We need a folding electric octocopter that carries freight on a sling. The buyers are mountain-hut suppliers and power-line crews who now pay for helicopter time to move cement, tools and food a few kilometres. It has to lift 100 kg, weigh 80 kg ready to fly with its battery, and hold a loaded hover for at least five minutes. They'll take it to site in a van, so folded it must fit a 1.3 m square, and two people must be able to fold and spread it without tools. It flies in rain and lands on rough ground.

The load hangs from a 3/8 inch shackle (pin 11.2 mm, 16.8 mm between its cheeks). Leave at least 250 mm under the attachment while the drone stands, so a loader can get a hand in. The load must stay on if power fails and come off on command. If one motor dies the drone still has to come down under control, and losing the load to manage that is acceptable. It mustn't arm with an arm unlocked. The battery is settled: one 88.8 V, 45 Ah pack, 24 kg, rated 600 A, with a case 257 x 247 mm in plan and 262.5 mm tall. The supplier will adapt its case to our mount and connector. One person swaps it in the field.

We'll build about 100 a year, and I want the build cost under 22,000 euros with the battery. We're a small machining and assembly shop. We don't laminate carbon ourselves, and our deburring tumbler takes nothing longer than 300 mm.

The designer's answer:

**What has to be lifted**

The brief allows 180 kg in the air. Adding up motors, arms and battery as I go, I don't get there, so I size everything for 190 kg. That is 190 x 9.81 / 8 = 233 N a rotor in hover.

Hover time sets the propellers. The pack holds 88.8 V x 45 Ah = 4.0 kWh, of which I use 80%, or 3.2 kWh. With 54 inch propellers I reckon on 16 N m at 2,100 rpm a motor, 3.5 kW at the shaft. Eight of them at 90% efficiency draw 31 kW, which gives 6.2 minutes. At equal thrust, power goes up as diameter goes down: 40 inch propellers would need 42 kW and last 4.6 minutes, which is too short.

Eight 54 inch rotors in one flat ring, 50 mm apart at the tips, need a 3.7 m wheelbase and eight folding arms. Two rotors on each of four arms bring that to 2,390 mm, with 318 mm between neighbouring tips and four folds. The lower rotor works in the upper one's wake, and the 16 N m includes that loss. I take the coaxial layout.

At 2,900 rpm thrust rises by (2,900 / 2,100)² to 445 N a rotor, 890 N an arm. This is the load case for the arms.

**Motors and hubs**

Each motor is an outrunner that drives its hub directly; gearing would add eight gearboxes to seal. The bought stator is 126 x 42 mm, rated 22 N m and 31 at peak. At 42 rpm/V it gives 0.227 N m/A, so hover takes 70 A and peak 137 A, on a controller rated 80 A and 160 A at peak. If those 80 A are phase current, the controller limits me to about 18 N m continuously, not the motor.

A 17 mm stainless shaft runs in two 6003 bearings in a turned aluminium base. The cap is turned aluminium. The can is steel because it carries the magnets' flux, and is 2.5 mm thick behind them.

A rigid hub would pass the uneven lift of forward flight into shaft and arm as bending. I let each hub teeter 4 degrees either way, then 1 degree more into a rubber cushion before it meets metal. The blades are bought carbon ones and fold on 8 mm shoulder screws. At peak a blade pulls 0.255 kg x 0.285 m x (304 rad/s)² = 6.7 kN, or 67 MPa in double shear. Rocker and clamp plate share that pull.

**Arms that fold into a van**

At the root clamp's outer end an arm carries 890 N x 0.895 m = 797 N m. A 60 x 54 mm tube has a section modulus of 7.3 cm³, so it sees 109 MPa. Aluminium of that size would do, but weighs 1.45 kg/m against 0.83 for carbon, 2.2 kg more over the 3.5 m in the drone. Roll-wrapped carbon tube can be bought cut to length, so it needs no lay-up shop.

Folding down doesn't work: the front rotors lie 675 mm beyond their hinges and the arms only 680 mm above the floor, so the pods would strike the ground. The arms therefore fold sideways about vertical pins, all the same way round like a pinwheel. The front pair folds 130 degrees at 520 mm from the centre, the rear pair 142 degrees at 595 mm. With the blades stowed along the arms the plan is 1,150 mm square.

Each joint is two halves milled from 7075, on a 12 mm hardened pin. Lift tries to open the joint at the bottom, where the inner half's lower knuckle holds it alone: 600 N m over about 79 mm, up to where I reckon the flanges press, is 7.6 kN. A 14 x 14 mm neck, 15 mm from the pin, would see about 250 MPa of plain bending. So a rib behind the flange makes the neck 18 mm thick along the arm, which leaves 250 x (14 / 18)² = 151 MPa. The root has a 3 mm radius, because a sharp corner there would multiply the stress. An over-centre lever on top draws the flanges together, and a sprung catch blocks the lever. A sensor sees the catch only when the arm is spread and the catch is home. Dog-point screws enter jig-drilled holes in the tubes, so the rotors stand upright without adjustment.

**Frame and battery**

Two decks 76 mm apart hold the root clamps, and the battery drops through both. Carbon plate would be lighter. The price decides for 2.5 mm 7075 sheet, laser-cut. The decks are too long for the tumbler, as are the load beam (368 mm), bus bars (up to 370), cage floor (308) and cage ends (306), so a router chamfers their edges. The gear's long tubes are deburred by hand. The bay is 260 x 250 mm, with printed guides at its corners. Two sprung 6 mm plungers hold the pack, and its pins meet floating contacts as it lands.

Two copper bars lead round the bay, the plus one behind a 600 A fuse. Each side of a bar carries up to 300 A in 96 mm², 3.1 A/mm². Every controller has its own 150 A fuse. The controllers' leads run inside the tube as one loom, with a coil on each side of the fold that pays out as the arm swings. Two 12 V converters each feed the flight computer, so it runs on either.

**Holding and dropping the load**

A magnet or a solenoid that holds would drop the load when power fails. I use a hardened jaw with a long tail, blocked by an 8 mm sear that bites 5 mm. The sling lug's ball hangs 18 mm ahead of the pivot and the sear stands 40 mm behind it, so 1,000 N puts about 450 N on the sear. A self-locking screw actuator pulls it with 600 N; I estimate the need at 330 N, still to be tested. Its 15 mm stroke takes one second. The lug swivels in its seat, and its eye is 12 mm through flats 15 mm apart.

The landing gear is welded from 6061 tube, with its crossbars 207 mm below the arms. That leaves 286 mm under the lug.

**Making a hundred a year**

One outer joint half serves all four arms and one pod cover all eight places, so its mould makes 800 covers a year. Shoulder covers come to 400. Nose and tail are moulded too, at only 100 each. Chin, battery handle and release housing are printed, which needs no tools. Channels and tubes are sawn, plates laser-cut, and joints, hubs, pod brackets, motor plates and hook parts are milled.

Motors, pods and arms are built as units. The bottom deck gets its electrics first, then bay beams and battery cage, lower clamps, arms, upper clamps, side walls and top deck. The undercarriage goes on from below, and long M6 bolts draw clamps, decks and leg pads together. Propellers and stow straps go on last. For service the side walls come off alone and open the way to arm plugs and branch fuses.

**Check against the brief**

- 100 kg payload: to be tested. Hover needs 16 N m of the motor's 22, or of 18 if the controller sets the limit, and peak thrust is 1.9 times the weight.
- 80 kg ready to fly: missed. The sum comes to about 90 kg, and the aluminium decks are part of it. Carbon decks would take off less than 1 of the 10 kg, and I see no other cheap cut, so I have to ask: will 90 kg do, with the rotors sized for it?
- Five minutes loaded: to be tested. I work out 6.2, but wake losses are the least certain figure. Altitude isn't in the sum either: thin air costs time and thrust, so I have to ask how high the huts lie and work out both for there.
- 1.3 m square folded: met, 1,150 mm. The rear arms must be folded first.
- Folding without tools: met, with levers, catches and straps. That two people can manage it isn't shown until the levers' hand force is worked out and measured.
- 250 mm under the attachment: met, 286 mm.
- Shackle: met, with 0.8 mm on the pin and 1.8 mm between the cheeks.
- Load held without power: met, by the self-locking screw, which lets the sear back out only 1 mm of its 5 mm bite.
- Load dropped on command: to be tested, until the sear's pull under load is measured. At peak thrust my estimate grows to 1.9 x 330 = 627 N, more than the actuator's 600, so it needs a stronger actuator or a sear with less friction.
- One motor dead: to be tested. The corner's other rotor gives 445 N at peak against a 466 N share, so the load must go. Then it needs 221 N, and 18 N m gives 262.
- No arming with an arm unlocked: to be tested. Each catch has a sensor, but the computer's block on arming has to be proved.
- Battery swap by one person: met for the latches, which need no tool. The 24 kg is given, but the lift stays open: it takes the handle from 889 to about 1,150 mm above the ground, reaching over the body, and needs a handling assessment.
- Rough ground: to be tested. The skids are 790 mm long and 676 apart.
- Rain: to be tested. Sealed bearings, potted leads, foam seals and drain holes are in place.
- 22,000 euros: not costed. Sheet decks, shared parts and prints serve it; the nose and tail moulds are the weakest case. All parts, moulds and labour must be priced before release.

The tightest spot is the front joints' lower knuckle. With a neck 14 mm thick I estimate 460 MPa at its root at peak thrust, against a yield of 503, and I allow only 503 / 1.5 = 335 MPa. At 18 mm it is 460 x (14 / 18)² = 278 MPa. The rear joints have the same rib and see 278 x 600 / 675 = 247 MPa. If a knuckle breaks, an arm goes in flight, so the front one gets a load test first. These sums cover one peak, not fatigue: its life under repeated lifts must be worked out too, before release. With all motors at their rating the fuse would carry about 580 of its 600 A. If it blows in flight the drone falls, so the flight computer is set to hold the steady draw to three quarters, 450 A, with only short bursts above. Loaded hover takes 31 kW / 88.8 V = 350 A, so this costs only long, hard climbs. The hook hangs 23 mm right of centre, which costs 23 N m of steady roll trim.

design.py (build123d, millimetres) builds the pieces and their assembly, and ends with product, the parts list, where each made piece names the folder of its shop programs. Its other words: bodies: what moves as one, the first standing still; joins: how the copies of a body hold; joints: a tree, each at 0 in the pose drawn; stops: copies that meet at the end of a range; followers: pushed along until they touch; springs: their two ends; cables: drawn only; order: each copy with the way it comes from, and how far; show: about six seconds of the product at work; pushed: stays until it is moved on; bends: pressed aside as the other moves; carries: the load of its use; yearly: how many are made in a year; spec: the ratings, loads, sizes and flows of such a product; drives: what moves each axis; tools: tool points with their payload; balances: it walks, flies, swims or balances. Part 1 of 5:

FILE: design.py
"""Cargo drone a folding coaxial octocopter for 100 kg of slung freight."""

import math
from typing import NamedTuple

from build123d import *


# ---------------------------------------------------------------- layout
ARM_Z = 680  # arm axes above the floor; the body's heights count from them
WHEELBASE = 2390
ROTOR_R = WHEELBASE / 2
TUBE_D, TUBE_BORE = 60, 54
FRONT_FOLD_R, REAR_FOLD_R = 520, 595  # fold faces from the centre
FRONT_FOLD, REAR_FOLD = 130, 142  # the arms fold the same way round, into 1,150 square
FRONT_STOW, REAR_STOW = 9, 2  # stowed blades lean from their arm toward the body, into the same square
ARMS = {  # heading, fold radius, fold angle, sense of the upper rotor (the lower one turns against it), upper and lower blades' angle to the arm as parked
    "front right": (-45, FRONT_FOLD_R, FRONT_FOLD, -1, (88, 86)),
    "rear right": (45, REAR_FOLD_R, REAR_FOLD, 1, (90, 90)),
    "rear left": (135, REAR_FOLD_R, REAR_FOLD, -1, (90, 90)),
    "front left": (225, FRONT_FOLD_R, FRONT_FOLD, 1, (88, 86)),
}
LEAD = 0.5  # lead-in chamfers
GLUE = 0.1  # play of a bonded seat, on the diameter
DOWEL_D, DOWEL_PRESS = 6, 0.03  # ISO 8734; its holes are reamed under size
DOG_D, DOG_L, DOG_SCREW_L = 4, 3, 8  # ISO 4028 M6; in each arm clamp one of them enters a hole of the tube
BUSH_T = 1  # wall and flange of a composite bush
PITCH = {3: 0.5, 4: 0.7, 5: 0.8, 6: 1, 8: 1.25, 12: 1.5}
CLEAR = {3: 3.4, 4: 4.5, 5: 5.5, 6: 6.6, 8: 9}  # ISO 273, medium
X, Y, Z = Vector(1, 0, 0), Vector(0, 1, 0), Vector(0, 0, 1)
UP = (Align.CENTER, Align.CENTER, Align.MIN)
DOWN = (Align.CENTER, Align.CENTER, Align.MAX)

# ---------------------------------------------------------------- centre frame
DECK_H, DECK_T = 38, 2.5  # inner faces from the arm axes; thickness
DECK_OUT = DECK_H + DECK_T
DECK_X, DECK_Y, DECK_FILLET = 190, 182, 6
BAY_X, BAY_Y, BAY_R = 130, 125, 26  # half sizes
EAR_R, EAR_V = 302, 45  # along and across an arm
ROOT_R, ROOT_L, ROOT_V, ROOT_WALL, ROOT_GAP, ROOT_POST = 220, 80, 44, 4, 1, 12.5
ROOT_BOLT_R, ROOT_BOLT_V = (10, 70), 37.5
BEAM_L, WALL_L, BEAM_WEB, BEAM_FLANGE, BEAM_FLANGE_T = 210, 240, 2.5, 14, 8
BEAM_SCREWS, WALL_SCREWS, BEAM_SCREW_Y = (-95, -65, 0, 65, 95), (-85, 0, 85), 8
CAGE_X, CAGE_T, CAGE_H, CAGE_RAIL, CAGE_POST = 153, 8, 110, 15, 18
CAGE_RIB_X, CAGE_RIB = 74, 14
CAGE_Y = BAY_Y + 2  # inner face of an end frame
CAGE_SIDE_X, CAGE_SCREW_X, CAGE_SIDE_SCREWS, CAGE_NOTCH = 139, 110, (25, 85), (12, 3.5)
FLOOR_T, FLOOR_RIM = 2.5, 34
POST_X, POST_T, POST_W, POST_SCREW_Y, LATCH_H = 146, 20, 40, 12, 92
LATCH_TRAVEL, LATCH_GAP, LATCH_WINDOW = 9, 2, (14, 10)  # each 6 pin enters a window of the battery with 2 to spare above and below
LATCH_LEAD_X, LATCH_GROMMET = 171, (4, 6, 9, 1.5)  # bore, hole, flange and its thickness
KEY_W, KEY_L = 20, 10  # a tongue of the top deck, on which a battery lands that is the wrong way round
GUIDE_PLAY, GUIDE_WEB, GUIDE_LEAD, GUIDE_R, PEG_D, PEG_R, PEG_ANGLES = 1.2, 3.5, (0.5, 10), 38, 5, 33, (25, 57)
STRUT_SCREWS, STRUT_HEAD, STRUT_RISE = (-268, -350), 12, (-292, -322)

# ---------------------------------------------------------------- covers
SKIN, COVER_DRAFT, COVER_ROUND = 2.5, 1.5, 4
ROOM_ROUND, CREASE_R = 5, SKIN / 2  # inside a cover: the corners of a row, and the crease or end wall at a row
WELL_D, BOSS_ROOT_R, PILLAR_L = 9, 1, 80
SHOULDER = [(186, 2.5, [(47, 16), (34, 30)]), (245, 2.5, [(47, 21), (34, 33)]), (304, 2.5, [(47, 10), (34, 13)])]  # rows along an arm, as the nose's
SHOULDER_SCREW = (260, 38.5)  # through the deck into the root clamp
NOSE_FOOT = -12
NOSE = [  # y, wall across the section, half outline from the side to the spine
    (-395, 4, [(88, 52), (82, 60), (54, 66), (36, 91)]),
    (-372, 4, [(124, 55), (112, 68), (58, 80), (40, 104.8)]),
    (-335, 3, [(149, 60), (122, 84), (64, 102), (43, 130)]),
    (-290, 2.5, [(150, 74), (123, 92), (70, 113), (46, 136)]),
    (-218, 2.5, [(150, 74), (123, 92), (70, 113), (46, 136)]),
    (-183, 3.5, [(115, 74), (100, 88), (64, 106), (42, 126)]),
]
BLUNT_ROWS = [SHOULDER[1], NOSE[1], NOSE[3]]  # their creases turn by under 30 degrees, and need no round
NOSE_WINDOW = [(48, -24), (25, 7), (42, 19), (42, 64), (32, 75)]  # half outline
BEZEL, BEZEL_OUT = [(50, 2), (49, 66), (34, 86)], 1.5
BROW, BROW_IN, BROW_OUT = [(130, NOSE_FOOT), (128, 58), (57, 68), (37, 92)], [(121, NOSE_FOOT - 2), (120, 51), (52, 60), (32, 84)], 3  # half outlines of the rib round the front panels
INTAKE_AT, INTAKE = (86, 15), (64, 4)
BUMPER, BUMPER_H, BUMPER_OUT = [(88, -395), (124, -372)], (3, 11), 5
STATUS_W, STATUS_L, STATUS_T, STATUS_H = 72, 44, 1.5, 112
STATUS_LAMP = (56, 24, 6)
NOSE_SCREWS = [(132, -232), (132, -312)]
CHIN_IN = 4
TAIL = [
    (183, 3.5, [(115, 48), (100, 62), (60, 68), (40, 72)]),
    (218, 2.5, [(150, 46), (126, 62), (64, 68), (42, 72)]),
    (250, 3, [(150, 40), (126, 58), (64, 65), (42, 69)]),
    (305, 3.5, [(96, 16), (84, 30), (50, 40), (34, 44)]),
]
TAIL_SCREWS, STOP_H = [(108, 222), (60, 266)], 0
SEAL_T, SEAL_X, SEAL_Y, SEAL_SQUEEZE, SEAL_COLLAR = 3, 114, 180, 1.2, 3
ROOT_SEAL_T, ROOT_SEAL_V, LOOM_WAY_V, LOOM_WAY = 8, (-50, 56), -13, (21, 16)  # across an arm, from the side wall to the cover
COVER_END, CHIN_END = (192.5, 191.8), (192, 190)  # at foot and top, where their sides press into the root seals

# ---------------------------------------------------------------- battery and electrics
BATTERY_PLAY, BATTERY_TOP, BATTERY_R, BATTERY_PAD = 1.5, 114, 25, 2
BATTERY_FOOT = BATTERY_PAD - DECK_OUT - CAGE_H
HANDLE = [(41, 0), (37, 45), (14, 95)]  # outside of an arch, from the lid
HANDLE_IN = [(30, 6), (28, 45), (11, 88)]
HANDLE_Y, HANDLE_T, GRIP_W, GRIP_H, HANDLE_SCREW = 70, 16, 24, 26, (24, 78)
BUS_H, BUS_T, BUS_W = 18, 8, 12
MINUS_BUS, PLUS_BUS = (143, 182, 192), (179, 200, 212)  # centre line: beside the bay, across the corner, behind it
MINUS_POLE, PLUS_POLE, POLE_TAB, POLE_BARRIER = -11, 11, 14, (20, 4, 15)  # in line along an arm socket, plus toward its plug, so alike in all four corners
FUSE_Y, FUSE_SPAN = 238, 62  # ANL, on M8
MAIN_SOCKET_X, MAIN_SOCKET_Y, MAIN_SOCKET_H, MAIN_PIN_X, MAIN_PIN_Y = 55, (141, 177), 60, 32, 155
TOWER_D, SIGNAL_TOWER_D, TOWER_PLAY, SIGNAL_PIN = 27, 15, 1, (8, 14)  # only the socket's three towers pass the top deck, whose rear chord takes the arms' lift in compression
CONTACT_D, CONTACT_L, CONTACT_FLOAT, SOCKET_GAP = 18, 32, 1.5, 2  # the contacts float, and the battery's nose stands clear of the socket
MAIN_SOCKET_SCREWS = (36, (159, 225))
ARM_SOCKET_X, ARM_SOCKET_Y, ARM_SOCKET_L, ARM_SOCKET_SCREW = 161, 50, 40, 9
BRANCH_X, BRANCH_Z, BRANCH_SPAN, BRANCH_W, BRANCH_T = 7.5, -7, 30, 12, 1.5  # two fuses on the back of each arm socket
PLUG_W, PLUG_H, PLUG_L, PLUG_Z, PLUG_GRIP = 32, 30, 26, -3, 0.04
BOARD_AT, BOARD_L, BOARD_W, BOARD_T, BOARD_HOLE, STANDOFF_L = (0, -222), 174, 80, 2.4, (82, 35), 10
COMPUTER_AT, COMPUTER_SIZE, COMPUTER_SCREW = (-78, -308), (80, 64, 40), (32, 24)
DAMPER_D, DAMPER_H, DAMPER_STUD, DAMPER_HOLE = 15, 15, 8, 4.5  # the computer rides on four, at 14 Hz
CONVERTERS, CONVERTER_SIZE, CONVERTER_SCREW = [(62, -308), (101, -308)], (36, 56, 26), (0, 20)
RADAR_Y, RADAR_D, RADAR_SCREW = -390, 30, (17, 8)
CAMERA_Y, CAMERA_SCREW = -325, 22
SATELLITE_Y, WHIP_AT, WHIP_L = -255, (165, -105), 218
GROMMET, GROMMET_AT, DUCT_X = (8, 12, 16, 2), (161, 0), 137.3
HUB_PLUGS = {  # on the hub board
    "computer B": (-57, -30), "computer A": (-24, -30), "lamp": (0, -30), "radar": (18, -30), "camera": (33, -30), "supply A": (49, -30), "supply B": (69, -30),
    "front left": (-58.5, 30), "rear left": (-31.5, 30), "battery": (-6, 30), "release": (10.5, 30), "rear right": (34.5, 30), "front right": (61.5, 30),
}

# ---------------------------------------------------------------- folding joint: x along the arm, from the fold faces
FLANGE_T, FLANGE_SIDE, FLANGE_TOP, EAR_BOTTOM = 14, 38, 42, -64
CLAMP_V, CLAMP_L, CLAMP_FILLET, SLIT = 11, 60, 10.5, 2
CLAMP_SCREWS, CLAMP_SCREW_H = (27, 48), -48
SLEEVE_D, INNER_SLEEVE, OUTER_SLEEVE, CABLE_WAY = 70, 105, 88, 52
INNER_DOG, OUTER_DOG = -75, 70
GUARD_BORE, GUARD_ROUND, GUARD_PLAY, GUARD_NOTCH = 42, 4, 0.2, 45  # the arm plug passes through; the notch in degrees
STRAP_R, STRAP_W, STRAP_T = (390, 425), 25, 5  # in flight the four stow straps are wound on the rear stubs
PIN_V, PIN_D, KNUCKLE_R, KNUCKLE_FLAT = 53, 12, 14, 12
KNUCKLES = (-56, -42, 28, FLANGE_TOP)  # the inner half's two lie between the first and the last pair
KNUCKLE_ROOT = 3  # the radius at the roots of the inner half's knuckles, which carry the arm's lift
KNUCKLE_NECK = 18  # thickness of the lower one's neck, with the rib that ties it to the clamp ear
STOP_NOSE_R, STOP_NOSE_AT = 3, 11
FOLD_BUSH, END_PLAY = (PIN_D, 12, 20), 0.1  # bore, length, flange
FLANGE = [(FLANGE_SIDE, FLANGE_TOP), (-28, FLANGE_TOP), (-50, 27), (-50, 13), (-36, -24), (-CLAMP_V, EAR_BOTTOM), (CLAMP_V, EAR_BOTTOM), (FLANGE_SIDE, KNUCKLES[0])]
LUG_R, PIVOT_H, PIVOT_LUG_V, FORK_V = FLANGE_T / 2, 53, (-7.75, 7.75), (-8, 6)
ROLLER_AT, ROLLER_D, ROLLER_W, ROLLER_PLAY, PAST_CENTRE = (8.5, 55), 14, 8, 0.1, 2.5
DRAW_ENDS, DRAW_PLAY, ECCENTRIC_D, ECCENTRIC, DRAW_SLOT = (6, 8), 0.1, 7, 0.4, 1.5
LEVER_V, LEVER_SLOT_V, LEVER_TOP, LEVER_WEB, LEVER_HEEL, LEVER_UNDER, LEVER_SLOT_END = 16, 8.3, 71, 3.5, 52, 46, 28
LEVER = [(-40, LEVER_TOP), (14, LEVER_TOP), (42, 43), (80, 43), (80, 37), (74, SLEEVE_D / 2), (34, SLEEVE_D / 2), (24, LEVER_UNDER), (-9, LEVER_UNDER), (-13, LEVER_HEEL), (-33, LEVER_HEEL), (-40, 60)]
LEVER_OPEN, LEVER_PIN_L = 44.7, 30
LEVER_DISC = (12.5, 6.2, 0.35, 0.8)  # DIN 2093 C: outside, bore, thickness, free height; one each side of the lug, 0.25 down, holds the lever where it is left
CATCH_PIVOT, CATCH_T, CATCH_OPEN = (-43, 20), 15, 13.2
CATCH_BACK = [(-16, 51.3), (-44, 38.5), (-54, 0), (-36, -41)]  # on two arcs
CATCH_INSIDE = [(-31, -36), (-41, -18), (-44, 0), (-43, 9), (-22.5, 27), (-16, 42), (-12, 47.3)]
SPRING_D, SPRING_WIRE, SPRING_SEAT, SPRING_POCKET = 7, 0.9, 1.2, 49
SENSOR_D, SENSOR_L, SENSOR_V, SENSOR_GAP, FLAG_D, FLAG_L = 6.5, 18, -22, 1, 4, 40  # the sensor sees the catch's flag only with the arm spread and the catch under the lever

# ---------------------------------------------------------------- pod: x along the arm, from the motor axis
COLLAR_START, COLLAR_END, COLLAR_D, COLLAR_WAY, TUBE_END = -200, -56, 66, 44, -78
BANDS = [(-194, -174, 80, 4, 34.5), (-156, -132, 86, 6, 36.5)]  # from, to, diameter, clamp screw and its radius
BAND_SEAT, BAND_THREAD, BAND_NOTCH, COLLAR_SLIT_END, COLLAR_PCD, SAW_D = 8, 11, 11.5, -122, 55, 100
BRACKET_X, BRACKET_T, BRACKET_W = -58, 10, 76
WEB_T, WEB_H, WEB_END, WEB_WINDOWS, WEB_WINDOW_D = 12, 30, 34, (-28, 0), 22
PLATE_W, PLATE_T, RIB_V, RIB_H, CROSS_SCREW_X, CROSS_SCREW_H = 68, 12, 13, 14, 22, 22
ESC_X, ESC_T, ESC_H = (-36, 54), 28, 27
ESC_TERMINAL_V, ESC_TERMINAL_H, ESC_TERMINAL_DEPTH = 23.5, -6, 8
PHASE_WELL_W, PHASE_WELL_H, PHASE_WELL_DEPTH, PHASE_BARRIER = 10, (-6, 19), 9, 3  # each phase terminal lies potted in a well of its own; heights from its eye
POWER_D, PHASE_LEAD_D, SIGNAL_D, ETHERNET_D, COAX_D, LEAD_D = 6.5, 5, 4, 5, 2.5, 2  # signal and sensor cables have several cores
BUNG_X, BUNG_T, BUNG_GRIP, LOOM_D, SENSOR_LEAD_D = -112, 12, 0.5, 17, 3
POD = [(-84, 0), (-83, 38), (-10, 72), (75, 42), (76, 0)]  # half plan
POD_H, POD_SIDE_H, POD_BEVEL, POD_ROUND, POD_WALL, DRAFT = 46, 33, 11, 14, 2, 1.5
POD_WINDOW, POD_WINDOW_R, LENS_T = (58, 58), 20, 2
POD_VENTS, POD_VENT_L = (-24, -12, 0, 12, 24), 26
POD_VENT_W = (4.75, 2)  # at the seam and at the end: the sides lean 3 degrees for the mould's shut-off
POD_SCREW_H, POD_CREASE_R = 22, 1.5

# ---------------------------------------------------------------- motor and hub: z from the motor's foot
MOTOR_FOOT = WEB_H + PLATE_T
NECK_D, NECK_H, DISH_D, DISH_H, CAN_D, CAN_WALL, CAN_Z = 66, 24, 118, 31, 138, 1.5, (32, 90)
FOOT_PCD, PHASE_R, PHASE_PITCH, PHASE_D = 54, 26.5, 10, 7
SHAFT_D, BEARING_D, BEARING_W, BEARING_Z, SHOULDER_D = 17, 35, 10, (8, 66), 31  # 6003
SHAFT_SLEEVE_D, SLEEVE_PLAY, SHAFT_WAIST = 21, 0.1, 16.6
STEM_D, STEM_H, STEM_SEAT_D = 42, 81, 45
RING_T, RING_GROOVE, RING_SLOT, CIRCLIP_T, CIRCLIP_GROOVE, CIRCLIP_SLOT = 1.5, 37, 1.6, 1, 16.2, 1.1  # DIN 472, DIN 471
STATOR_D, STATOR_L, STATOR_FOOT, SLOTS, POLES, AIR_GAP, END_TURNS = 126, 42, 37.5, 36, 42, 0.6, 4.5  # the coils, one round each tooth, lie midway between dish and cap
STATOR_Z = (STATOR_FOOT, STATOR_FOOT + STATOR_L)
BACK_IRON, MAGNET_LEDGE = 2.5, 0.75  # the can's wall behind the magnets, which carries their flux, and the step they stand on
STATOR_DRAIN_D, STATOR_DRAIN_PCD = 16, 71  # four holes in the stator's web let rain and cooling air through
CAP_D, CAP_SPIGOT, CAP_RIM, CAP_TOP, CAP_PAD = 146, 86, 95, 98, 68
VENT_R, VENTS, SPOKE, VENT_FILLET = (36, 62), 6, 8, 5.5
HEAD_D, HEAD_T, SHAFT_PRESS, SHAFT_BORE = 24, 2.5, 0.06, (10, 75)
YOKE_D, YOKE_PCD, YOKE_FLAT, YOKE_EAR_L, YOKE_EARS = 62, 48, 21.5, 16, (-19.9, -12.2, 12.2, 19.9)
TEETER_Z, TEETER, TEETER_PIN, TEETER_GRIP = 112, 4, 6, 40
CUSHION_T, CUSHION_X, TEETER_CUSHION = 3, 16, 1  # beyond its free swing the rocker presses a rubber cushion, by so many degrees
LAND_X, LAND_W = 16.5, 16  # then it meets a land of the yoke, with the lower blades 42 clear of the fold, or 18 when bent by full thrust
TEETER_BUSH = (TEETER_PIN, 8, 12)  # bore, length, flange
ROCKER_W, ROCKER_T, BLADE_PIVOT, BLADE_PIN, BLADE_SINK = 22, 13, 40, 8, 3.5
BLADE_FOLD = [(144, 139), (144, 139), (136, 138), (145, 138)]  # each way, until a pod's four blades meet their hubs
WASHER_D, WASHER_T, ROOT_T, ROOT_D, HUB_PLATE_T, BLADE_GRIP = 24, 1, 9.4, 32, 5, 25
BLADE_DISC, BLADE_DISC_DOWN = (18, 6.2, 0.6, 1.2), 0.35  # outside, bore, thickness, free height; the lock nut sets it to 300 N
BLADE_Z = ROCKER_T / 2 + WASHER_T + ROOT_T / 2  # from the teeter pin
PROPELLER_D = 1372  # 54 inch
BLADE = [  # from the pivot: station, leading edge, trailing edge, pitch, thickness, camber
    (4, 13, -13, 0, 8, 0),
    (18, 15, -15, 0, 8, 0),
    (36, 19, -21, 4, 8.5, 0),
    (60, 27, -37, 11, 8.5, 1),
    (90, 35, -54, 16, 8, 2),
    (125, 37, -59, 17, 7.5, 3),
    (180, 35, -57, 16, 7, 3),
    (260, 31, -51, 14, 6, 3),
    (350, 27, -44, 12, 5, 2.5),
    (440, 22, -38, 10, 4.5, 2),
    (530, 17, -31, 8, 3.5, 1.5),
    (600, 12, -26, 7, 3, 1),
    (630, 7, -24, 7, 2.5, 1),
    (PROPELLER_D / 2 - BLADE_PIVOT, -2, -22, 7, 2, 0.5),
]
AIRFOIL = [(0, 0), (0.03, 0.45), (0.12, 0.82), (0.3, 1), (0.55, 0.88), (0.8, 0.55), (0.96, 0.26), (1, 0)]  # share of chord and of thickness

# ---------------------------------------------------------------- landing gear
PAD_T, PAD_VENT = 6, 24
LEG_D, LEG_WALL, LEG_TOP, TRACK, LEG_SHORT = 40, 2, 180, 676, 9
FOOT_D, FOOT_BORE, FOOT_L, FOOT_END, SKID_L = 62, 39, 36, 10, 790
SKID_H = FOOT_D / 2 - ARM_Z
LEG_SLEEVE_D, LEG_SLEEVE_WALL, LEG_SLEEVE = 46, 2.8, (-20, 30)  # down the leg from the crossbar
BAR_D, BAR_WALL, BAR_H, RAIL_X, RAIL_SHORT, VENT_D = 25, 2.5, -207, 120, 7, 3
LEG_HEAD = Vector(LEG_TOP, LEG_TOP, -DECK_OUT - PAD_T)
LEG_RUN = Vector(TRACK / 2, TRACK / 2, SKID_H) - LEG_HEAD
BAR_RUN = LEG_RUN * ((BAR_H - LEG_HEAD.Z) / LEG_RUN.Z)
BAR_END = (LEG_HEAD + BAR_RUN).X

# ---------------------------------------------------------------- cargo release
HOOK_X = 23
LOAD_BEAM_X, LOAD_BEAM_Y, LOAD_BEAM_T = (-152, 216), (-34, 84), 8
LOAD_BEAM_H = BAR_H - BAR_D / 2 - LOAD_BEAM_T  # its underside
SADDLE_W, SADDLE_L, SADDLE_WALL, SADDLE_BOLT, SADDLE_GAP, SADDLE_SEAT = 60, 36, 4, 21.5, 1, 8
CELL_D, CELL_H, CELL_PCD, CELL_SCREW_X = 56, 38.5, 42, 9
BONDING_AT = (-19, 0)  # the screw for a sling's static strap
HOOK_H = LOAD_BEAM_H - CELL_H  # the hook body's top; the hook's heights count from it
HOOK_W, HOOK_Y, HOOK_DEPTH, HOOK_BRIDGE, HOOK_BEVEL, HOOK_PIN_L, STOP_BOSS_D = 42, (-22, 68), 50, 10, 14, 40, 14
JAW_W, JAW_PIVOT, JAW_BOSS, JAW_TIP, JAW_TAIL, JAW_PLAY, JAW_RAMP = 30, (18, -30), 7, -4, (30, 63), 0.2, 5.5
JAW_SHUT, JAW_OPEN = -1, 45  # open, the seat's roof stands over the rising ball; pushed up past its rest, it lets the sear snap in
JAW_SPRING_D, JAW_SPRING_WIRE, JAW_SPRING_TURNS, JAW_SPRING_PITCH, JAW_SPRING_FREE = 9, 1.1, 7.5, 1.2, 90  # 55 N mm hold the jaw open against the 20 of its weight
JAW_SPRING_TIPS, JAW_SPRING_HOLE, JAW_POCKET_W, JAW_POCKET_FLOOR = (-23.5, -3), 3, 17, -35.5  # its legs end in the jaw and in the bridge
BALL_D, BALL_Z, BALL_PLAY, LUG_NECK, NECK_FILLET, THROAT_W = 22, -42, 0.2, 8, 2, 18.6  # the lug swings 30 degrees every way in its seat
LUG_D, LUG_TOP, LUG_END = 26, -60, -128
LUG_DROP = 30  # until the ball is clear of the open jaw
LUG_EYE, LUG_EYE_Z, LUG_FLATS, LUG_FLATS_L, LUG_TURN = 12, -113, 15, 32, 45  # for a 3/8 shackle: pin 11.2, jaw 16.8
SEAR_D, SEAR_Y, SEAR_Z, SEAR_BITE, SEAR_LEAD = 8, 58, -39, 5, 1.5
RAM_LOADING, RAM_TRAVEL, SEAR_LASH = 7, 15, 1  # the ram's places for loading and for dropping; at 0 it locks, and the sear can give only by its lash
SEAR_BOSS, SEAR_BUSH_L, KNOB_D, KNOB_T = (18, 7), 12, 22, 5
SEAR_SPRING_D, SEAR_SPRING_WIRE, SEAR_SPRING_FITTED, SEAR_SPRING_FREE = 12, 1, 12, 30
RAM_D, RAM_L, RAM_BORE, RAM_FLOAT = 14, 44, (10, 22), 1
RAM_PIN_D, RAM_PIN_L, RAM_PIN_WALL, RAM_PIN_SLOT, RAM_PIN_AT = 3, 16, 0.6, 0.4, 5  # ISO 8752
ACTUATOR_X, ACTUATOR_D, ACTUATOR_Z, ACTUATOR_SCREW = (95, 180), 44, -33, 12
HOUSING_X, HOUSING_Y, HOUSING_H = (53, 214), (-16, 82), 42
HOUSING_SCREWS = [(62, -7), (62, 73), (205, -7), (205, 73)]
CONTROLLER_AT, CONTROLLER_SIZE, CONTROLLER_FEET = (140, 29), (80, 70, 18), [(-30, -25), (30, -25)]


# ================================================================ features
class Holes(NamedTuple):
    """Holes of one kind: drill, tap, ream, flat (a counterbore) or sink (countersunk, for a screw of size d)."""

    kind: str
    d: float
    depth: float
    along: Vector
    at: list
    blind: bool = False

    @property
    def drilled(self):
        return self.depth + (2.5 * PITCH[self.d] if self.kind == "tap" and self.blind else 0)


def cut_holes(*sets):
    for holes in sets:
        with Locations(*[Plane(at, z_dir=holes.along) for at in holes.at]):
            if holes.kind == "sink":
                Cone(1.12 * holes.d, holes.d / 2, 0.62 * holes.d, align=UP, mode=Mode.SUBTRACT)
            if holes.kind == "ream":
                Cone(holes.d / 2 + 0.3, holes.d / 2 - 0.2, 0.5, align=UP, mode=Mode.SUBTRACT)
            if holes.drilled > holes.depth:
                Cylinder((holes.d - PITCH[holes.d]) / 2, holes.drilled, align=UP, mode=Mode.SUBTRACT)
            Cylinder((CLEAR[holes.d] if holes.kind == "sink" else holes.d) / 2, holes.depth, align=UP, mode=Mode.SUBTRACT)


def block(x, y, z, mode=Mode.ADD):
    """A box between two values along each axis."""
    with Locations((min(x), min(y), min(z))):
        Box(abs(x[1] - x[0]), abs(y[1] - y[0]), abs(z[1] - z[0]), align=Align.MIN, mode=mode)


def boss(at, along, d, length, mode=Mode.ADD):
    with Locations(Plane(at, z_dir=along)):
        Cylinder(d / 2, length, align=UP, mode=mode)


def rounded(points, radius=0, plane=Plane.XY):
    """A sketch through the corners, rounded to the radius."""
    turn = sum(a[0] * b[1] - a[1] * b[0] for a, b in zip(points, points[1:] + points[:1]))
    with BuildSketch(plane, mode=Mode.PRIVATE) as sketch:
        Polygon(*(points if turn > 0 else points[::-1]), align=None)
        if radius:
            fillet(sketch.vertices(), radius)
    return sketch.sketch


def turned(profile, axis=Axis.Z, mode=Mode.ADD):
    """Revolves a profile of (diameter, place along the axis)."""
    section = [(z, d / 2) for d, z in profile] if axis == Axis.X else [(d / 2, z) for d, z in profile]
    revolve(rounded(section, plane=Plane.XZ), axis, mode=mode)


def both(half):
    """A whole outline from its right half."""
    return half + [(-x, y) for x, y in half[::-1]]


def span(half):
    return -half, half


def polar(radius, angle):
    return radius * math.cos(math.radians(angle)), radius * math.sin(math.radians(angle))


def circle_of(pcd, count=4, start=45):
    return [polar(pcd / 2, start + k * 360 / count) for k in range(count)]


def corners(x, y, about=(0, 0)):
    return sorted({(about[0] + i * x, about[1] + j * y) for i in (1, -1) for j in (1, -1)})


def on_arm(r, v, heading=45):
    """Plan point that lies r along an arm and v to its left."""
    return tuple(Vector(r, v).rotate(Axis.Z, heading))[:2]


def level(points, z):
    return [(x, y, z) for x, y in points]


def mirrored(points):
    return [(side * x, y) for x, y in points for side in (1, -1)]


# ================================================================ centre frame
HEADINGS = [arm[0] for arm in ARMS.values()]
ROOT_BOLTS = [on_arm(ROOT_R + r, v, heading) for heading in HEADINGS for r in ROOT_BOLT_R for v in span(ROOT_BOLT_V)]
BEAMS = [Pos(0, BAY_Y), Pos(0, -BAY_Y) * Rot(Z=180), Pos(BAY_X, 0) * Rot(Z=-90), Pos(-BAY_X, 0) * Rot(Z=90)]
WALLS = [Pos(DECK_X, 0) * Rot(Z=90), Pos(-DECK_X, 0) * Rot(Z=-90)]
BEAM_BOLTS = [tuple((beam * Pos(x, BEAM_SCREW_Y)).position)[:2] for beams, row in ((BEAMS, BEAM_SCREWS), (WALLS, WALL_SCREWS)) for beam in beams for x in row]
SHOULDER_BOLTS = [on_arm(SHOULDER_SCREW[0], v, heading) for heading in HEADINGS for v in span(SHOULDER_SCREW[1])]
POST_BOLTS = corners(POST_X + POST_T / 2, POST_SCREW_Y)
CAGE_BOLTS = corners(CAGE_SCREW_X, CAGE_Y + CAGE_T / 2)
ARM_SOCKETS = [(math.copysign(ARM_SOCKET_X, x), math.copysign(ARM_SOCKET_Y, y)) for x, y in (polar(1, heading) for heading in HEADINGS)]
SOCKET_BOLTS = [(x + dx, y) for x, y in ARM_SOCKETS for dx in span(ARM_SOCKET_SCREW)] + mirrored([(MAIN_SOCKET_SCREWS[0], y) for y in MAIN_SOCKET_SCREWS[1]])
RADAR_BOLTS = corners(*RADAR_SCREW, (0, RADAR_Y + 3 + RADAR_D / 2))
MODULE_BOLTS = [at for converter in CONVERTERS for at in corners(*CONVERTER_SCREW, converter)] + RADAR_BOLTS
DAMPER_BOLTS = corners(*COMPUTER_SCREW, COMPUTER_AT)
STRUT_BOLTS = mirrored([(CAGE_RIB_X, y) for y in STRUT_SCREWS])
BAY_CORNER = (BAY_X - BATTERY_PLAY - BATTERY_R, BAY_Y - BATTERY_PLAY - BATTERY_R)  # centre of the battery's round
PEGS = [polar(PEG_R, angle) for angle in PEG_ANGLES]
PEG_HOLES = [at for x, y in PEGS for at in corners(BAY_CORNER[0] + x, BAY_CORNER[1] + y)]
CAMERA_BOLTS = corners(CAMERA_SCREW, 0, (0, CAMERA_Y))
BOARD_BOLTS = corners(*BOARD_HOLE, BOARD_AT)
MAIN_PINS, SIGNAL_PIN_AT, LATCH_LEADS = mirrored([(MAIN_PIN_X, MAIN_PIN_Y)]), (0, MAIN_PIN_Y), mirrored([(LATCH_LEAD_X, 0)])
TOWERS = [(MAIN_PINS, TOWER_D), ([SIGNAL_PIN_AT], SIGNAL_TOWER_D)]
DECK_CORNER = [(DECK_X, DECK_X - EAR_V * math.sqrt(2)), on_arm(EAR_R, -EAR_V), on_arm(EAR_R, EAR_V)]


def plan_of(rows, inset=0):
    """Half plan of a cover."""
    first, last = rows[0][0], rows[-1][0]
    return [(half[0][0] - inset, y + inset * ((y == first < 0) - (y == last > 0))) for y, _, half in rows]


def make_top_deck():
    rear = DECK_CORNER + [(DECK_Y - EAR_V * math.sqrt(2), DECK_Y)]
    holes = [
        (ROOT_BOLTS, CLEAR[6]),
        (BEAM_BOLTS + POST_BOLTS, CLEAR[5]),
        (SHOULDER_BOLTS, CLEAR[4]),
        (PEG_HOLES, CLEAR[PEG_D]),
        (LATCH_LEADS, LATCH_GROMMET[1]),
        *[(points, d + 2 * TOWER_PLAY) for points, d in TOWERS],
    ]
    with BuildPart() as deck:
        extrude(rounded(both([(x, -y) for x, y in rear[::-1]] + rear), DECK_FILLET), DECK_T)
        with BuildSketch():
            RectangleRounded(2 * BAY_X, 2 * BAY_Y, BAY_R)
            with Locations((0, BAY_Y)):
                RectangleRounded(KEY_W, 2 * KEY_L, 3, mode=Mode.SUBTRACT)
            for points, d in holes:
                with Locations(*points):
                    Circle(d / 2)
        extrude(amount=DECK_T, mode=Mode.SUBTRACT)
    return deck.part


def make_bottom_deck():
    nose, tail = plan_of(NOSE, CHIN_IN)[:3], plan_of(TAIL)[2:]
    nose_root, tail_root = NOSE[3][2][0][0] - CHIN_IN, tail[0][0]
    half = nose + [(nose_root, -nose_root - EAR_V * math.sqrt(2))] + [(x, -y) for x, y in DECK_CORNER[::-1]] + DECK_CORNER + [(tail_root, tail_root + EAR_V * math.sqrt(2))] + tail
    holes = [
        (ROOT_BOLTS, CLEAR[6]),
        (BEAM_BOLTS + SOCKET_BOLTS, CLEAR[5]),
        (CAGE_BOLTS + MODULE_BOLTS + DAMPER_BOLTS + STRUT_BOLTS + CAMERA_BOLTS + mirrored(NOSE_SCREWS + TAIL_SCREWS), CLEAR[4]),
        (PEG_HOLES, CLEAR[PEG_D]),
        (BOARD_BOLTS, CLEAR[3]),
        (mirrored([WHIP_AT]), 8.3),
        ([GROMMET_AT, (0, CAMERA_Y)], GROMMET[1]),
    ]
    with BuildPart() as deck:
        extrude(rounded(both(half), 2), DECK_T)
        with BuildSketch():
            RectangleRounded(2 * BAY_X, 2 * BAY_Y, BAY_R)
            for points, d in holes:
                with Locations(*points):
                    Circle(d / 2)
        extrude(amount=DECK_T, mode=Mode.SUBTRACT)
    return deck.part


ROOT_CLAMP_HOLES = [
    Holes("drill", CLEAR[6], DECK_H - ROOT_GAP / 2, -Z, [(r, v, DECK_H) for r in ROOT_BOLT_R for v in span(ROOT_BOLT_V)]),
    Holes("tap", 4, 9, -Z, [(SHOULDER_SCREW[0] - ROOT_R, v, DECK_H) for v in span(SHOULDER_SCREW[1])], True),
    Holes("tap", 6, ROOT_WALL + 0.5, -Z, [(ROOT_L / 2, 0, TUBE_D / 2 + ROOT_WALL)]),
]


def make_root_clamp():
    """Half of the split clamp that the through-bolts draw shut on an arm stub."""
    with BuildPart() as clamp:
        with BuildSketch(Plane.YZ) as section:
            Circle(TUBE_D / 2 + ROOT_WALL)
            with Locations(*[(v, 0) for v in span(ROOT_V - ROOT_POST / 2)]):
                Rectangle(ROOT_POST, 2 * DECK_H)
            fillet([v for v in section.vertices() if 1 < abs(v.Y) < TUBE_D / 2], 3)
            Circle(TUBE_D / 2, mode=Mode.SUBTRACT)
            with Locations((0, ROOT_GAP / 2)):
                Rectangle(2 * ROOT_V, DECK_H, align=(Align.CENTER, Align.MIN), mode=Mode.INTERSECT)
        extrude(amount=ROOT_L)
        cut_holes(*ROOT_CLAMP_HOLES)
    return clamp.part


BEAM_TAPS, WALL_TAPS = ([Holes("tap", 5, BEAM_FLANGE_T, -Z * side, [(x, BEAM_SCREW_Y, side * DECK_H) for x in row]) for side in (1, -1)] for row in (BEAM_SCREWS, WALL_SCREWS))


def channel(length, taps):
    """Channel between the decks: four line the battery bay, two longer ones close the sides."""
    with BuildPart() as beam:
        with BuildSketch(Plane.YZ) as section:
            Rectangle(BEAM_FLANGE, 2 * DECK_H, align=(Align.MIN, Align.CENTER))
            with Locations((BEAM_WEB, 0)):
                Rectangle(BEAM_FLANGE, 2 * (DECK_H - BEAM_FLANGE_T), align=(Align.MIN, Align.CENTER), mode=Mode.SUBTRACT)
            fillet([v for v in section.vertices() if abs(v.X - BEAM_WEB) < 0.01], 3)
        extrude(amount=length / 2, both=True)
        cut_holes(*taps)
    return beam.part


def make_bay_beam():
    return channel(BEAM_L, BEAM_TAPS)


def make_side_wall():
    return channel(WALL_L, WALL_TAPS)


def make_bay_guide():
    """Closes a corner of the bay between two beams, and leads the battery home."""
    inside, (flare, lead), flange = 2 * (BATTERY_R + GUIDE_PLAY), GUIDE_LEAD, DECK_H - BEAM_FLANGE_T
    half = [(inside, DECK_H - lead), (inside + 2 * flare, DECK_H), (2 * GUIDE_R, DECK_H), (2 * GUIDE_R, flange), (inside + 2 * GUIDE_WEB, flange)]
    with BuildPart() as guide:
        turned(half + [(d, -h) for d, h in half[::-1]])
        block(*[(BEAM_L / 2 + 0.2 - at, GUIDE_R) for at in BAY_CORNER], span(DECK_H), Mode.INTERSECT)
        block((0, CAGE_SCREW_X + 5 - BAY_CORNER[0]), (CAGE_Y - 0.3 - BAY_CORNER[1], GUIDE_R), span(DECK_H), Mode.SUBTRACT)  # for a screw of the cage
        for side in (1, -1):
            for at in level(PEGS, side * DECK_H):
                boss(at, Z * side, PEG_D, DECK_T)
        chamfer([e for e in guide.edges() if abs(e.center().Z) > DECK_OUT - 0.01], LEAD)
    return guide.part


CAGE_END_TAPS = [Holes("tap", 4, CAGE_RAIL, Y * way, [(x, y, CAGE_T / 2) for x in span(CAGE_SCREW_X)]) for way, y in ((1, 0), (-1, CAGE_H))]
CAGE_END_HOLES = Holes("drill", CLEAR[4], CAGE_T, -Z, [(x, y, CAGE_T) for x in span(CAGE_SIDE_X) for y in CAGE_SIDE_SCREWS])
CAGE_STRUT_HOLES = Holes("drill", CLEAR[4], CAGE_T, -Z, [(x, CAGE_RAIL / 2, CAGE_T) for x in span(CAGE_RIB_X)])
CAGE_SIDE_TAPS = [Holes("tap", 4, 10, X * way, [(-way * CAGE_Y, y, CAGE_T / 2) for y in CAGE_SIDE_SCREWS], True) for way in (1, -1)]


def cage_frame(half, windows, holes):
    with BuildPart() as frame:
        block(span(half), (0, CAGE_H), (0, CAGE_T))
        with BuildSketch():
            for left, right in windows:
                with Locations(((left + right) / 2, CAGE_H / 2)):
                    RectangleRounded(right - left, CAGE_H - 2 * CAGE_RAIL, 4)
            with Locations(*[(x, CAGE_H) for x in BEAM_SCREWS]):
                RectangleRounded(CAGE_NOTCH[0], 2 * CAGE_NOTCH[1], 1.5)  # for the heads of the deck screws
        extrude(amount=CAGE_T, mode=Mode.SUBTRACT)
        cut_holes(*holes)
    return frame.part


def make_cage_end():
    inner, outer, post = CAGE_RIB_X - CAGE_RIB / 2, CAGE_RIB_X + CAGE_RIB / 2, CAGE_X - CAGE_POST - 2
    return cage_frame(CAGE_X, [(-post, -outer), (-inner, inner), (outer, post)], [*CAGE_END_TAPS, CAGE_END_HOLES, CAGE_STRUT_HOLES])


def make_cage_side():
    post = CAGE_Y - CAGE_POST
    return cage_frame(CAGE_Y, [(-post, -CAGE_RIB / 2), (CAGE_RIB / 2, post)], CAGE_SIDE_TAPS)


def make_cage_floor():
    with BuildPart() as floor:
        with BuildSketch():
            RectangleRounded(2 * CAGE_X + 2, 2 * (CAGE_Y + CAGE_T + 2), 3)
            RectangleRounded(2 * (BAY_X - FLOOR_RIM), 2 * (BAY_Y - FLOOR_RIM), 30, mode=Mode.SUBTRACT)
            with Locations(*CAGE_BOLTS):
                Circle(CLEAR[4] / 2, mode=Mode.SUBTRACT)
        extrude(amount=FLOOR_T)
    return floor.part


def make_battery_pad():
    with BuildPart() as pad:
        with BuildSketch():
            RectangleRounded(2 * (BAY_X - 6), 2 * (BAY_Y - 6), BAY_R)
            RectangleRounded(2 * (BAY_X - FLOOR_RIM), 2 * (BAY_Y - FLOOR_RIM), 30, mode=Mode.SUBTRACT)
        extrude(amount=BATTERY_PAD)
    return pad.part


CAGE_FOOT, CAGE_FRONT = -DECK_OUT - CAGE_H, -CAGE_Y - CAGE_T
STRUT_TAPS = [
    Holes("tap", 4, STRUT_HEAD, -Y, [(y, -DECK_OUT, CAGE_T / 2) for y in STRUT_SCREWS]),
    Holes("tap", 4, 10, -X, [(CAGE_FRONT, CAGE_FOOT + CAGE_RAIL / 2, CAGE_T / 2)], True),
]


def make_nose_strut():
    """Props the deck's nose from the foot of the cage, in line with a rib of it."""
    rear, front, under, foot = STRUT_SCREWS[0] + 10, STRUT_SCREWS[1] - 10, -DECK_OUT - STRUT_HEAD, CAGE_FOOT + 0.5
    outline = [(front, -DECK_OUT), (rear, -DECK_OUT), (rear, under), (STRUT_RISE[0], under), (CAGE_FRONT - 12, CAGE_FOOT + CAGE_RAIL), (CAGE_FRONT, CAGE_FOOT + CAGE_RAIL),
               (CAGE_FRONT, foot), (CAGE_FRONT - 15, foot), (STRUT_RISE[1], under), (front, under)]
    with BuildPart() as strut:
        extrude(rounded(outline, 2), CAGE_T)
        cut_holes(*STRUT_TAPS)
    return strut.part


POST_HOLES = [
    Holes("tap", 12, POST_T, -Z, [(0, LATCH_H - DECK_OUT, POST_T)]),
    Holes("tap", 5, 12, Y, [(x, 0, POST_T / 2) for x in span(POST_SCREW_Y)], True),
]


def make_latch_post():
    top = LATCH_H - DECK_OUT + 14
    with BuildPart() as post:
        with BuildSketch() as side:
            Polygon(*both([(POST_W / 2, 0), (POST_W / 2, 18), (12, top)]), align=None)
            fillet(side.vertices().group_by(Axis.Y)[-1], 10)
        extrude(amount=POST_T)
        cut_holes(*POST_HOLES)
    return post.part


# ================================================================ covers
def cone(at, along, d, length, draft, mode=Mode.ADD):
    with Locations(Plane(at, z_dir=along)):
        Cone(d / 2, d / 2 + length * math.tan(math.radians(draft)), length, align=UP, mode=mode)


def boss_roots(room):
    """The edges in which the drafted screw bosses meet a cover's wall."""
    return [e for face in room.faces().filter_by(GeomType.CONE) for e in face.edges() if e.geom_type not in (GeomType.LINE, GeomType.CIRCLE)]


def end_wall(y, foot, way):
    """Plane of a cover's front (way 1) or rear wall, which leans in from its foot; heights on it count as on the body."""
    return Plane(Pos(0, y, foot) * Rot(X=90 - way * COVER_DRAFT) * Pos(0, -foot))

def cover_form(rows, foot, hollow=False):
    """A cover's outer body, or the room inside it with its creases rounded, lofted through its rows."""
    sections = []
    for k, (y, wall, half) in enumerate(rows):
        inset, end, (side, eaves) = wall * hollow, (k == 0) - (k == len(rows) - 1), half[0]
        flank = [(side - inset - (h - foot) * math.tan(math.radians(COVER_DRAFT)), h) for h in (foot - 10, eaves - inset / 2)]
        sections.append(rounded(both(flank + [(x - inset / 2, h - inset) for x, h in half[1:]]), ROOM_ROUND if hollow else COVER_ROUND, end_wall(y + SKIN * hollow * end, foot, end)))
    with BuildPart(mode=Mode.PRIVATE) as form:
        loft(sections, ruled=True)
        split(bisect_by=Plane.XY.offset(foot))
        if hollow:
            planes = [Plane(section.face()) for row, section in zip(rows, sections) if row not in BLUNT_ROWS]
            fillet([e for e in form.edges() if e.center().Z > foot + 0.01 and any(plane.contains(e.center(), 0.01) for plane in planes)], CREASE_R)
    return form.part


def duct_opening(duct, foot):
    """Takes away a cover's end wall at y = duct, up to the top deck."""
    way = math.copysign(1, duct)
    with BuildPart(mode=Mode.PRIVATE) as opening:
        extrude(rounded([(duct - way, foot), (COVER_END[0] * way, foot), (COVER_END[1] * way, DECK_H), (duct - way, DECK_H)], plane=Plane.YZ), DECK_X, both=True)
    return opening.part


def cover_room(rows, foot, screws, seat, duct=None):
    """What a mould's core takes: the room less the screw bosses, and the opening to the cable ducts in the wall at y = duct."""
    with BuildPart(mode=Mode.PRIVATE) as room:
        add(cover_form(rows, foot, hollow=True))
        for at in level(screws, seat):
            cone(at, Z, WELL_D + 2 * SKIN, 50, COVER_DRAFT, Mode.SUBTRACT)
        fillet(boss_roots(room), BOSS_ROOT_R)
        if duct:
            add(duct_opening(duct, foot))
    return room.part


def cover_wells(screws, seat):
    with BuildPart(mode=Mode.PRIVATE) as wells:
        for at in level(screws, seat):
            boss(at, Z, CLEAR[4], SKIN)
            cone(Vector(at) + Z * SKIN, Z, WELL_D, 50, COVER_DRAFT)
    return wells.part


def moulded(form, *cuts):
    with BuildPart() as piece:
        add(form)
        for cut in cuts:
            add(cut, mode=Mode.SUBTRACT)
    return piece.part


def shoulder_shapes():
    screws = mirrored([SHOULDER_SCREW[::-1]])
    return cover_form(SHOULDER, 0), cover_room(SHOULDER, 0, screws, 0), cover_wells(screws, 0)


def make_shoulder_cover():
    return moulded(*shoulder_shapes())


def status_plane():
    """The facet on the spine that takes the status window."""
    low, high = (Vector(0, y, half[-1][1]) for y, _, half in NOSE[1:3])
    return Plane(low + (high - low) * ((STATUS_H - low.Z) / (high.Z - low.Z)), x_dir=X, z_dir=X.cross(high - low))


NOSE_FRONT, NOSE_TOP, NOSE_SEAT = end_wall(NOSE[0][0], NOSE_FOOT, 1), NOSE[3][2][-1][1], NOSE_FOOT + PILLAR_L


def nose_shapes():
    """Body, room, what the cavity's pins take, and what the front slide takes."""

    def bumper(inset):
        low, high = BUMPER_H
        rows = [(BUMPER_OUT, NOSE_FOOT), (BUMPER_OUT - 0.5, low - inset / 2), (-1.5, high - inset / 2)]
        return [rounded(both([(x + out / 2 - 0.8 * inset, y - out + inset) for x, y in BUMPER] + [(BUMPER[-1][0] - inset, BUMPER[-1][1] + 20)]), inset / 2, Plane.XY.offset(z)) for out, z in rows]

    body, front = cover_form(NOSE, NOSE_FOOT), Plane.XZ.offset(-NOSE[0][0] - 32)
    with BuildPart(mode=Mode.PRIVATE) as panels:
        extrude(rounded(both(BROW_IN), 0, front), 60, taper=-COVER_DRAFT)
    with BuildPart(mode=Mode.PRIVATE) as form:
        add(Pos(Y=-BROW_OUT) * body)
        extrude(rounded(both(BROW), 0, front), 60, mode=Mode.INTERSECT)
        add(panels.part, mode=Mode.SUBTRACT)
        add(body)
        loft(bumper(0), ruled=True)
        extrude(rounded(both(BEZEL), 3, NOSE_FRONT.offset(-1)), 1 + BEZEL_OUT)
    with BuildPart(mode=Mode.PRIVATE) as room:
        add(cover_room(NOSE, NOSE_FOOT, mirrored(NOSE_SCREWS), NOSE_SEAT, NOSE[-1][0]))
        loft(bumper(SKIN), ruled=True)
    with BuildPart(mode=Mode.PRIVATE) as pins:
        add(cover_wells(mirrored(NOSE_SCREWS), NOSE_SEAT))
        boss((0, SATELLITE_Y, NOSE_TOP - SKIN), Z, 12.4, SKIN)
        with BuildSketch(status_plane()):
            RectangleRounded(STATUS_W - 10, STATUS_L - 10, 2)
        extrude(amount=8, dir=-Z)
    with BuildPart(mode=Mode.PRIVATE) as openings:
        add(panels.part - form.part)
        extrude(rounded(both(NOSE_WINDOW), 6, front), 60, taper=-COVER_DRAFT)
        with BuildSketch(front):
            with Locations(*mirrored([INTAKE_AT])):
                SlotOverall(*INTAKE)
        extrude(amount=60, taper=-COVER_DRAFT)
    return form.part, room.part, pins.part, openings.part


def make_nose_cover():
    return moulded(*nose_shapes())


def make_status_window():
    with BuildPart() as window:
        with BuildSketch():
            RectangleRounded(STATUS_W, STATUS_L, 4)
        extrude(amount=STATUS_T)
    return window.part


def make_chin():
    def plan(inset, z):
        return rounded(both([p for k, p in enumerate(plan_of(NOSE, inset)) if k != 3]), 0, Plane.XY.offset(z))

    with BuildPart() as chin:
        loft([plan(CHIN_IN, -DECK_H), plan(0, NOSE_FOOT)], ruled=True)
        with BuildPart(mode=Mode.SUBTRACT):
            loft([plan(CHIN_IN + 3, -DECK_H), plan(3, NOSE_FOOT)], ruled=True)
            with Locations(*mirrored(NOSE_SCREWS)):
                Cylinder(5.5, 2 * DECK_H, mode=Mode.SUBTRACT)
            with Locations(*mirrored([(x + 12, y) for x, y in NOSE_SCREWS])):
                Box(20, 3, 2 * DECK_H, mode=Mode.SUBTRACT)
        end = [(-CHIN_END[0], -DECK_H), (-BAY_Y, -DECK_H), (-BAY_Y, NOSE_FOOT), (-CHIN_END[1], NOSE_FOOT)]
        extrude(rounded(end, plane=Plane.YZ), DECK_X, both=True, mode=Mode.SUBTRACT)
        cut_holes(Holes("drill", CLEAR[4], DECK_H, Z, level(mirrored(NOSE_SCREWS), -DECK_H)))
    return chin.part


TAIL_SEAT, STOP_FACE = PILLAR_L - DECK_H, end_wall(TAIL[-1][0], -DECK_H, -1)
STOP_HOLE = Holes("drill", 19.25, SKIN, STOP_FACE.z_dir, [STOP_FACE.from_local_coords((0, STOP_H))])


def tail_shapes():
    return cover_form(TAIL, -DECK_H), cover_room(TAIL, -DECK_H, mirrored(TAIL_SCREWS), TAIL_SEAT, TAIL[0][0]), cover_wells(mirrored(TAIL_SCREWS), TAIL_SEAT)


def make_tail_cover():
    with BuildPart() as tail:
        add(moulded(*tail_shapes()))
        cut_holes(STOP_HOLE)
    return tail.part


def seal_strip(wall, foot):
    """Lies along an end of the top deck between the shoulder covers, and presses on the cover's wall that rises there from its foot."""
    reach = round(abs(wall) + (DECK_OUT + SEAL_T / 2 - foot) * math.tan(math.radians(COVER_DRAFT)) + SEAL_SQUEEZE, 1)
    extrude(rounded(both([(SEAL_X, SEAL_Y), (SEAL_X + reach - SEAL_Y, reach)])), SEAL_T)


def make_nose_seal():
    with BuildPart() as seal:
        seal_strip(NOSE[-1][0], NOSE_FOOT)
    return seal.part


def make_tail_seal():
    """With a collar round the towers of the battery socket."""
    collar = TOWER_D / 2 + SEAL_COLLAR
    with BuildPart() as seal:
        seal_strip(TAIL[0][0], -DECK_H)
        block(span(MAIN_PIN_X + collar), (MAIN_PIN_Y - collar, SEAL_Y), (0, SEAL_T))
        for points, d in TOWERS:
            cut_holes(Holes("drill", d - 2 * SEAL_SQUEEZE, SEAL_T, Z, level(points, 0)))
    return seal.part


def make_root_seal():
    """Closes the inboard end of a clamp half and of the arm tube. It presses on the deck, its twin, the side wall and the cover, and grips the loom, which crosses it aslant."""
    wall, cover = ROOT_SEAL_V
    foot, flange, top = -SEAL_SQUEEZE / 2, DECK_H - BEAM_FLANGE_T + SEAL_SQUEEZE, DECK_H + SEAL_SQUEEZE
    with BuildPart() as seal:
        with BuildSketch():
            add(rounded([(wall, foot), (cover, foot), (cover, top), (-ROOT_V, top), (-ROOT_V, flange), (wall, flange)]))
            with Locations((LOOM_WAY_V, 0)):
                SlotOverall(*LOOM_WAY, mode=Mode.SUBTRACT)
        extrude(amount=ROOT_SEAL_T)
    return seal.part


HANDLE_BOLTS = corners(*HANDLE_SCREW)


def make_battery_handle():
    top = HANDLE[-1][1]
    with BuildPart() as handle:
        with BuildSketch(Plane.XZ.offset(HANDLE_Y - HANDLE_T)) as arch:
            for half, mode in ((HANDLE, Mode.ADD), (HANDLE_IN, Mode.SUBTRACT)):
                with BuildLine():
                    points = both(half)
                    ThreePointArc(*points[:3])
                    Line(*points[2:4])
                    ThreePointArc(*points[3:])
                    Line(points[-1], points[0])
                make_face(mode=mode)
            fillet(arch.vertices().group_by(Axis.Y)[-1], 6)
        extrude(amount=HANDLE_T)
        block(span(HANDLE[0][0] - 6), (-HANDLE_Y, -HANDLE_SCREW[1] - 8), (0, HANDLE_IN[0][1]))
        mirror(about=Plane.XZ)
        with BuildSketch(Plane.XZ):
            with Locations((0, top - 1 - GRIP_H / 2)):
                RectangleRounded(GRIP_W, GRIP_H, 8)
        extrude(amount=HANDLE_Y - 1, both=True)
        cut_holes(Holes("drill", CLEAR[5], HANDLE_IN[0][1], Z, level(HANDLE_BOLTS, 0)))
    return handle.part


# ================================================================ bus bars and hub board
def bus_terminals(pole):
    return corners(ARM_SOCKET_X, ARM_SOCKET_Y + pole)


FUSE_ENDS = [(x, FUSE_Y) for x in span(FUSE_SPAN / 2)]  # the socket's plus; the bus bar's tab
MINUS_FEED, BUS_TAB = (0, MINUS_BUS[2] - 3), 22


def bus_holes(pole, feed):
    return [Holes("drill", CLEAR[m], BUS_T, -Z, level(points, BUS_T)) for m, points in ((6, bus_terminals(pole)), (8, [feed]))]


def bus_bar(bus, pole, feed):
    """It runs beside the arm sockets, and a tab reaches across to its pole of each."""
    side, corner, rear = bus

    def edge(out):
        diagonal = (corner + out) * math.sqrt(2)
        return [(side + out, -ARM_SOCKET_Y - pole - POLE_TAB / 2), (side + out, diagonal - side - out), (diagonal - rear - out, rear + out)]

    tab_end = ARM_SOCKET_X + math.copysign(POLE_TAB / 2, ARM_SOCKET_X - side)
    with BuildPart() as bar:
        with BuildSketch() as flat:
            Polygon(*both(edge(BUS_W / 2)), align=None)
            Polygon(*both(edge(-BUS_W / 2)), align=None, mode=Mode.SUBTRACT)
            with Locations(*corners((side + tab_end) / 2, ARM_SOCKET_Y + pole)):
                Rectangle(abs(tab_end - side), POLE_TAB)
            with Locations((feed[0], rear)):
                Rectangle(BUS_TAB, abs(feed[1] - rear) + BUS_TAB / 2, align=(Align.CENTER, Align.MIN if feed[1] > rear else Align.MAX))
            fillet(flat.vertices(), 2.5)
        extrude(amount=BUS_T)
        cut_holes(*bus_holes(pole, feed))
    return bar.part


def make_minus_bus_bar():
    return bus_bar(MINUS_BUS, MINUS_POLE, MINUS_FEED)


def make_plus_bus_bar():
    return bus_bar(PLUS_BUS, PLUS_POLE, FUSE_ENDS[1])


def make_hub_board():
    with BuildPart() as board:
        with BuildSketch():
            Rectangle(BOARD_L, BOARD_W)
            with Locations(*corners(*BOARD_HOLE)):
                Circle(3.2 / 2, mode=Mode.SUBTRACT)
        extrude(amount=BOARD_T)
    return board.part


# ================================================================ folding joint
LEVER_PIVOT = (-LUG_R, PIVOT_H)
DEAD_CENTRE = math.degrees(math.atan2(ROLLER_AT[1] - PIVOT_H, ROLLER_AT[0] + LUG_R))
DRAW_R = math.dist(LEVER_PIVOT, ROLLER_AT) + (ROLLER_D + ECCENTRIC_D) / 2 - 0.03  # the eccentric at mid-setting: a little tight at dead centre
DRAW_PIN = tuple(Vector(LEVER_PIVOT) + polar(DRAW_R, DEAD_CENTRE - PAST_CENTRE) - (0, ECCENTRIC))[:2]
ROLLER_V, FORK_FLOOR = sum(FORK_V) / 2, ROLLER_AT[1] - ROLLER_D / 2 - 0.5
FORK_SLOT = tuple(ROLLER_V + v for v in span(ROLLER_W / 2 + ROLLER_PLAY))
CATCH_X = -FLANGE_T - CATCH_T - 0.5  # its inboard face
SPRING_X = CATCH_X + CATCH_T / 2
MIDDLE_KNUCKLE = (KNUCKLES[1] + BUSH_T + END_PLAY, KNUCKLES[2] - BUSH_T - END_PLAY)


def clamp_holes(way):
    ear = CLAMP_V - SLIT / 2
    return [
        Holes("tap", 6, ear, -Y, [(way * x, CLAMP_V, CLAMP_SCREW_H) for x in CLAMP_SCREWS]),
        Holes("drill", CLEAR[6], ear, Y, [(way * x, -CLAMP_V, CLAMP_SCREW_H) for x in CLAMP_SCREWS]),
        Holes("tap", 6, (SLEEVE_D - TUBE_D) / 2 + 0.5, Y, [(OUTER_DOG if way > 0 else INNER_DOG, -SLEEVE_D / 2, 0)]),
    ]


INNER_PIN_HOLE = Holes("ream", PIN_D, KNUCKLES[3] - KNUCKLES[0], -Z, [(0, PIN_V, KNUCKLES[3])])
INNER_JIG_HOLES = [
    *clamp_holes(-1),
    Holes("ream", DOWEL_D + 0.03, 2 * PIVOT_LUG_V[1], Y, [(-LUG_R, PIVOT_LUG_V[0], PIVOT_H)]),
    Holes("tap", 5, FLANGE_T, -X, [(0, *CATCH_PIVOT)]),
    Holes("flat", SPRING_D + 0.5, SPRING_SEAT, Y, [(SPRING_X, -SLEEVE_D / 2, 0)], True),
]
OUTER_BUSH_HOLE = Holes("ream", PIN_D + 2 * BUSH_T, MIDDLE_KNUCKLE[1] - MIDDLE_KNUCKLE[0], -Z, [(0, PIN_V, MIDDLE_KNUCKLE[1])])
AXLE_HOLE = Holes("ream", DOWEL_D - DOWEL_PRESS, FORK_V[1] - FORK_V[0], Y, [(ROLLER_AT[0], FORK_V[0], ROLLER_AT[1])])
OUTER_JIG_HOLES = [*clamp_holes(1), AXLE_HOLE, Holes("drill", SENSOR_D + GLUE, FLANGE_TOP - 5, -Z, [(LUG_R, SENSOR_V, FLANGE_TOP)])]
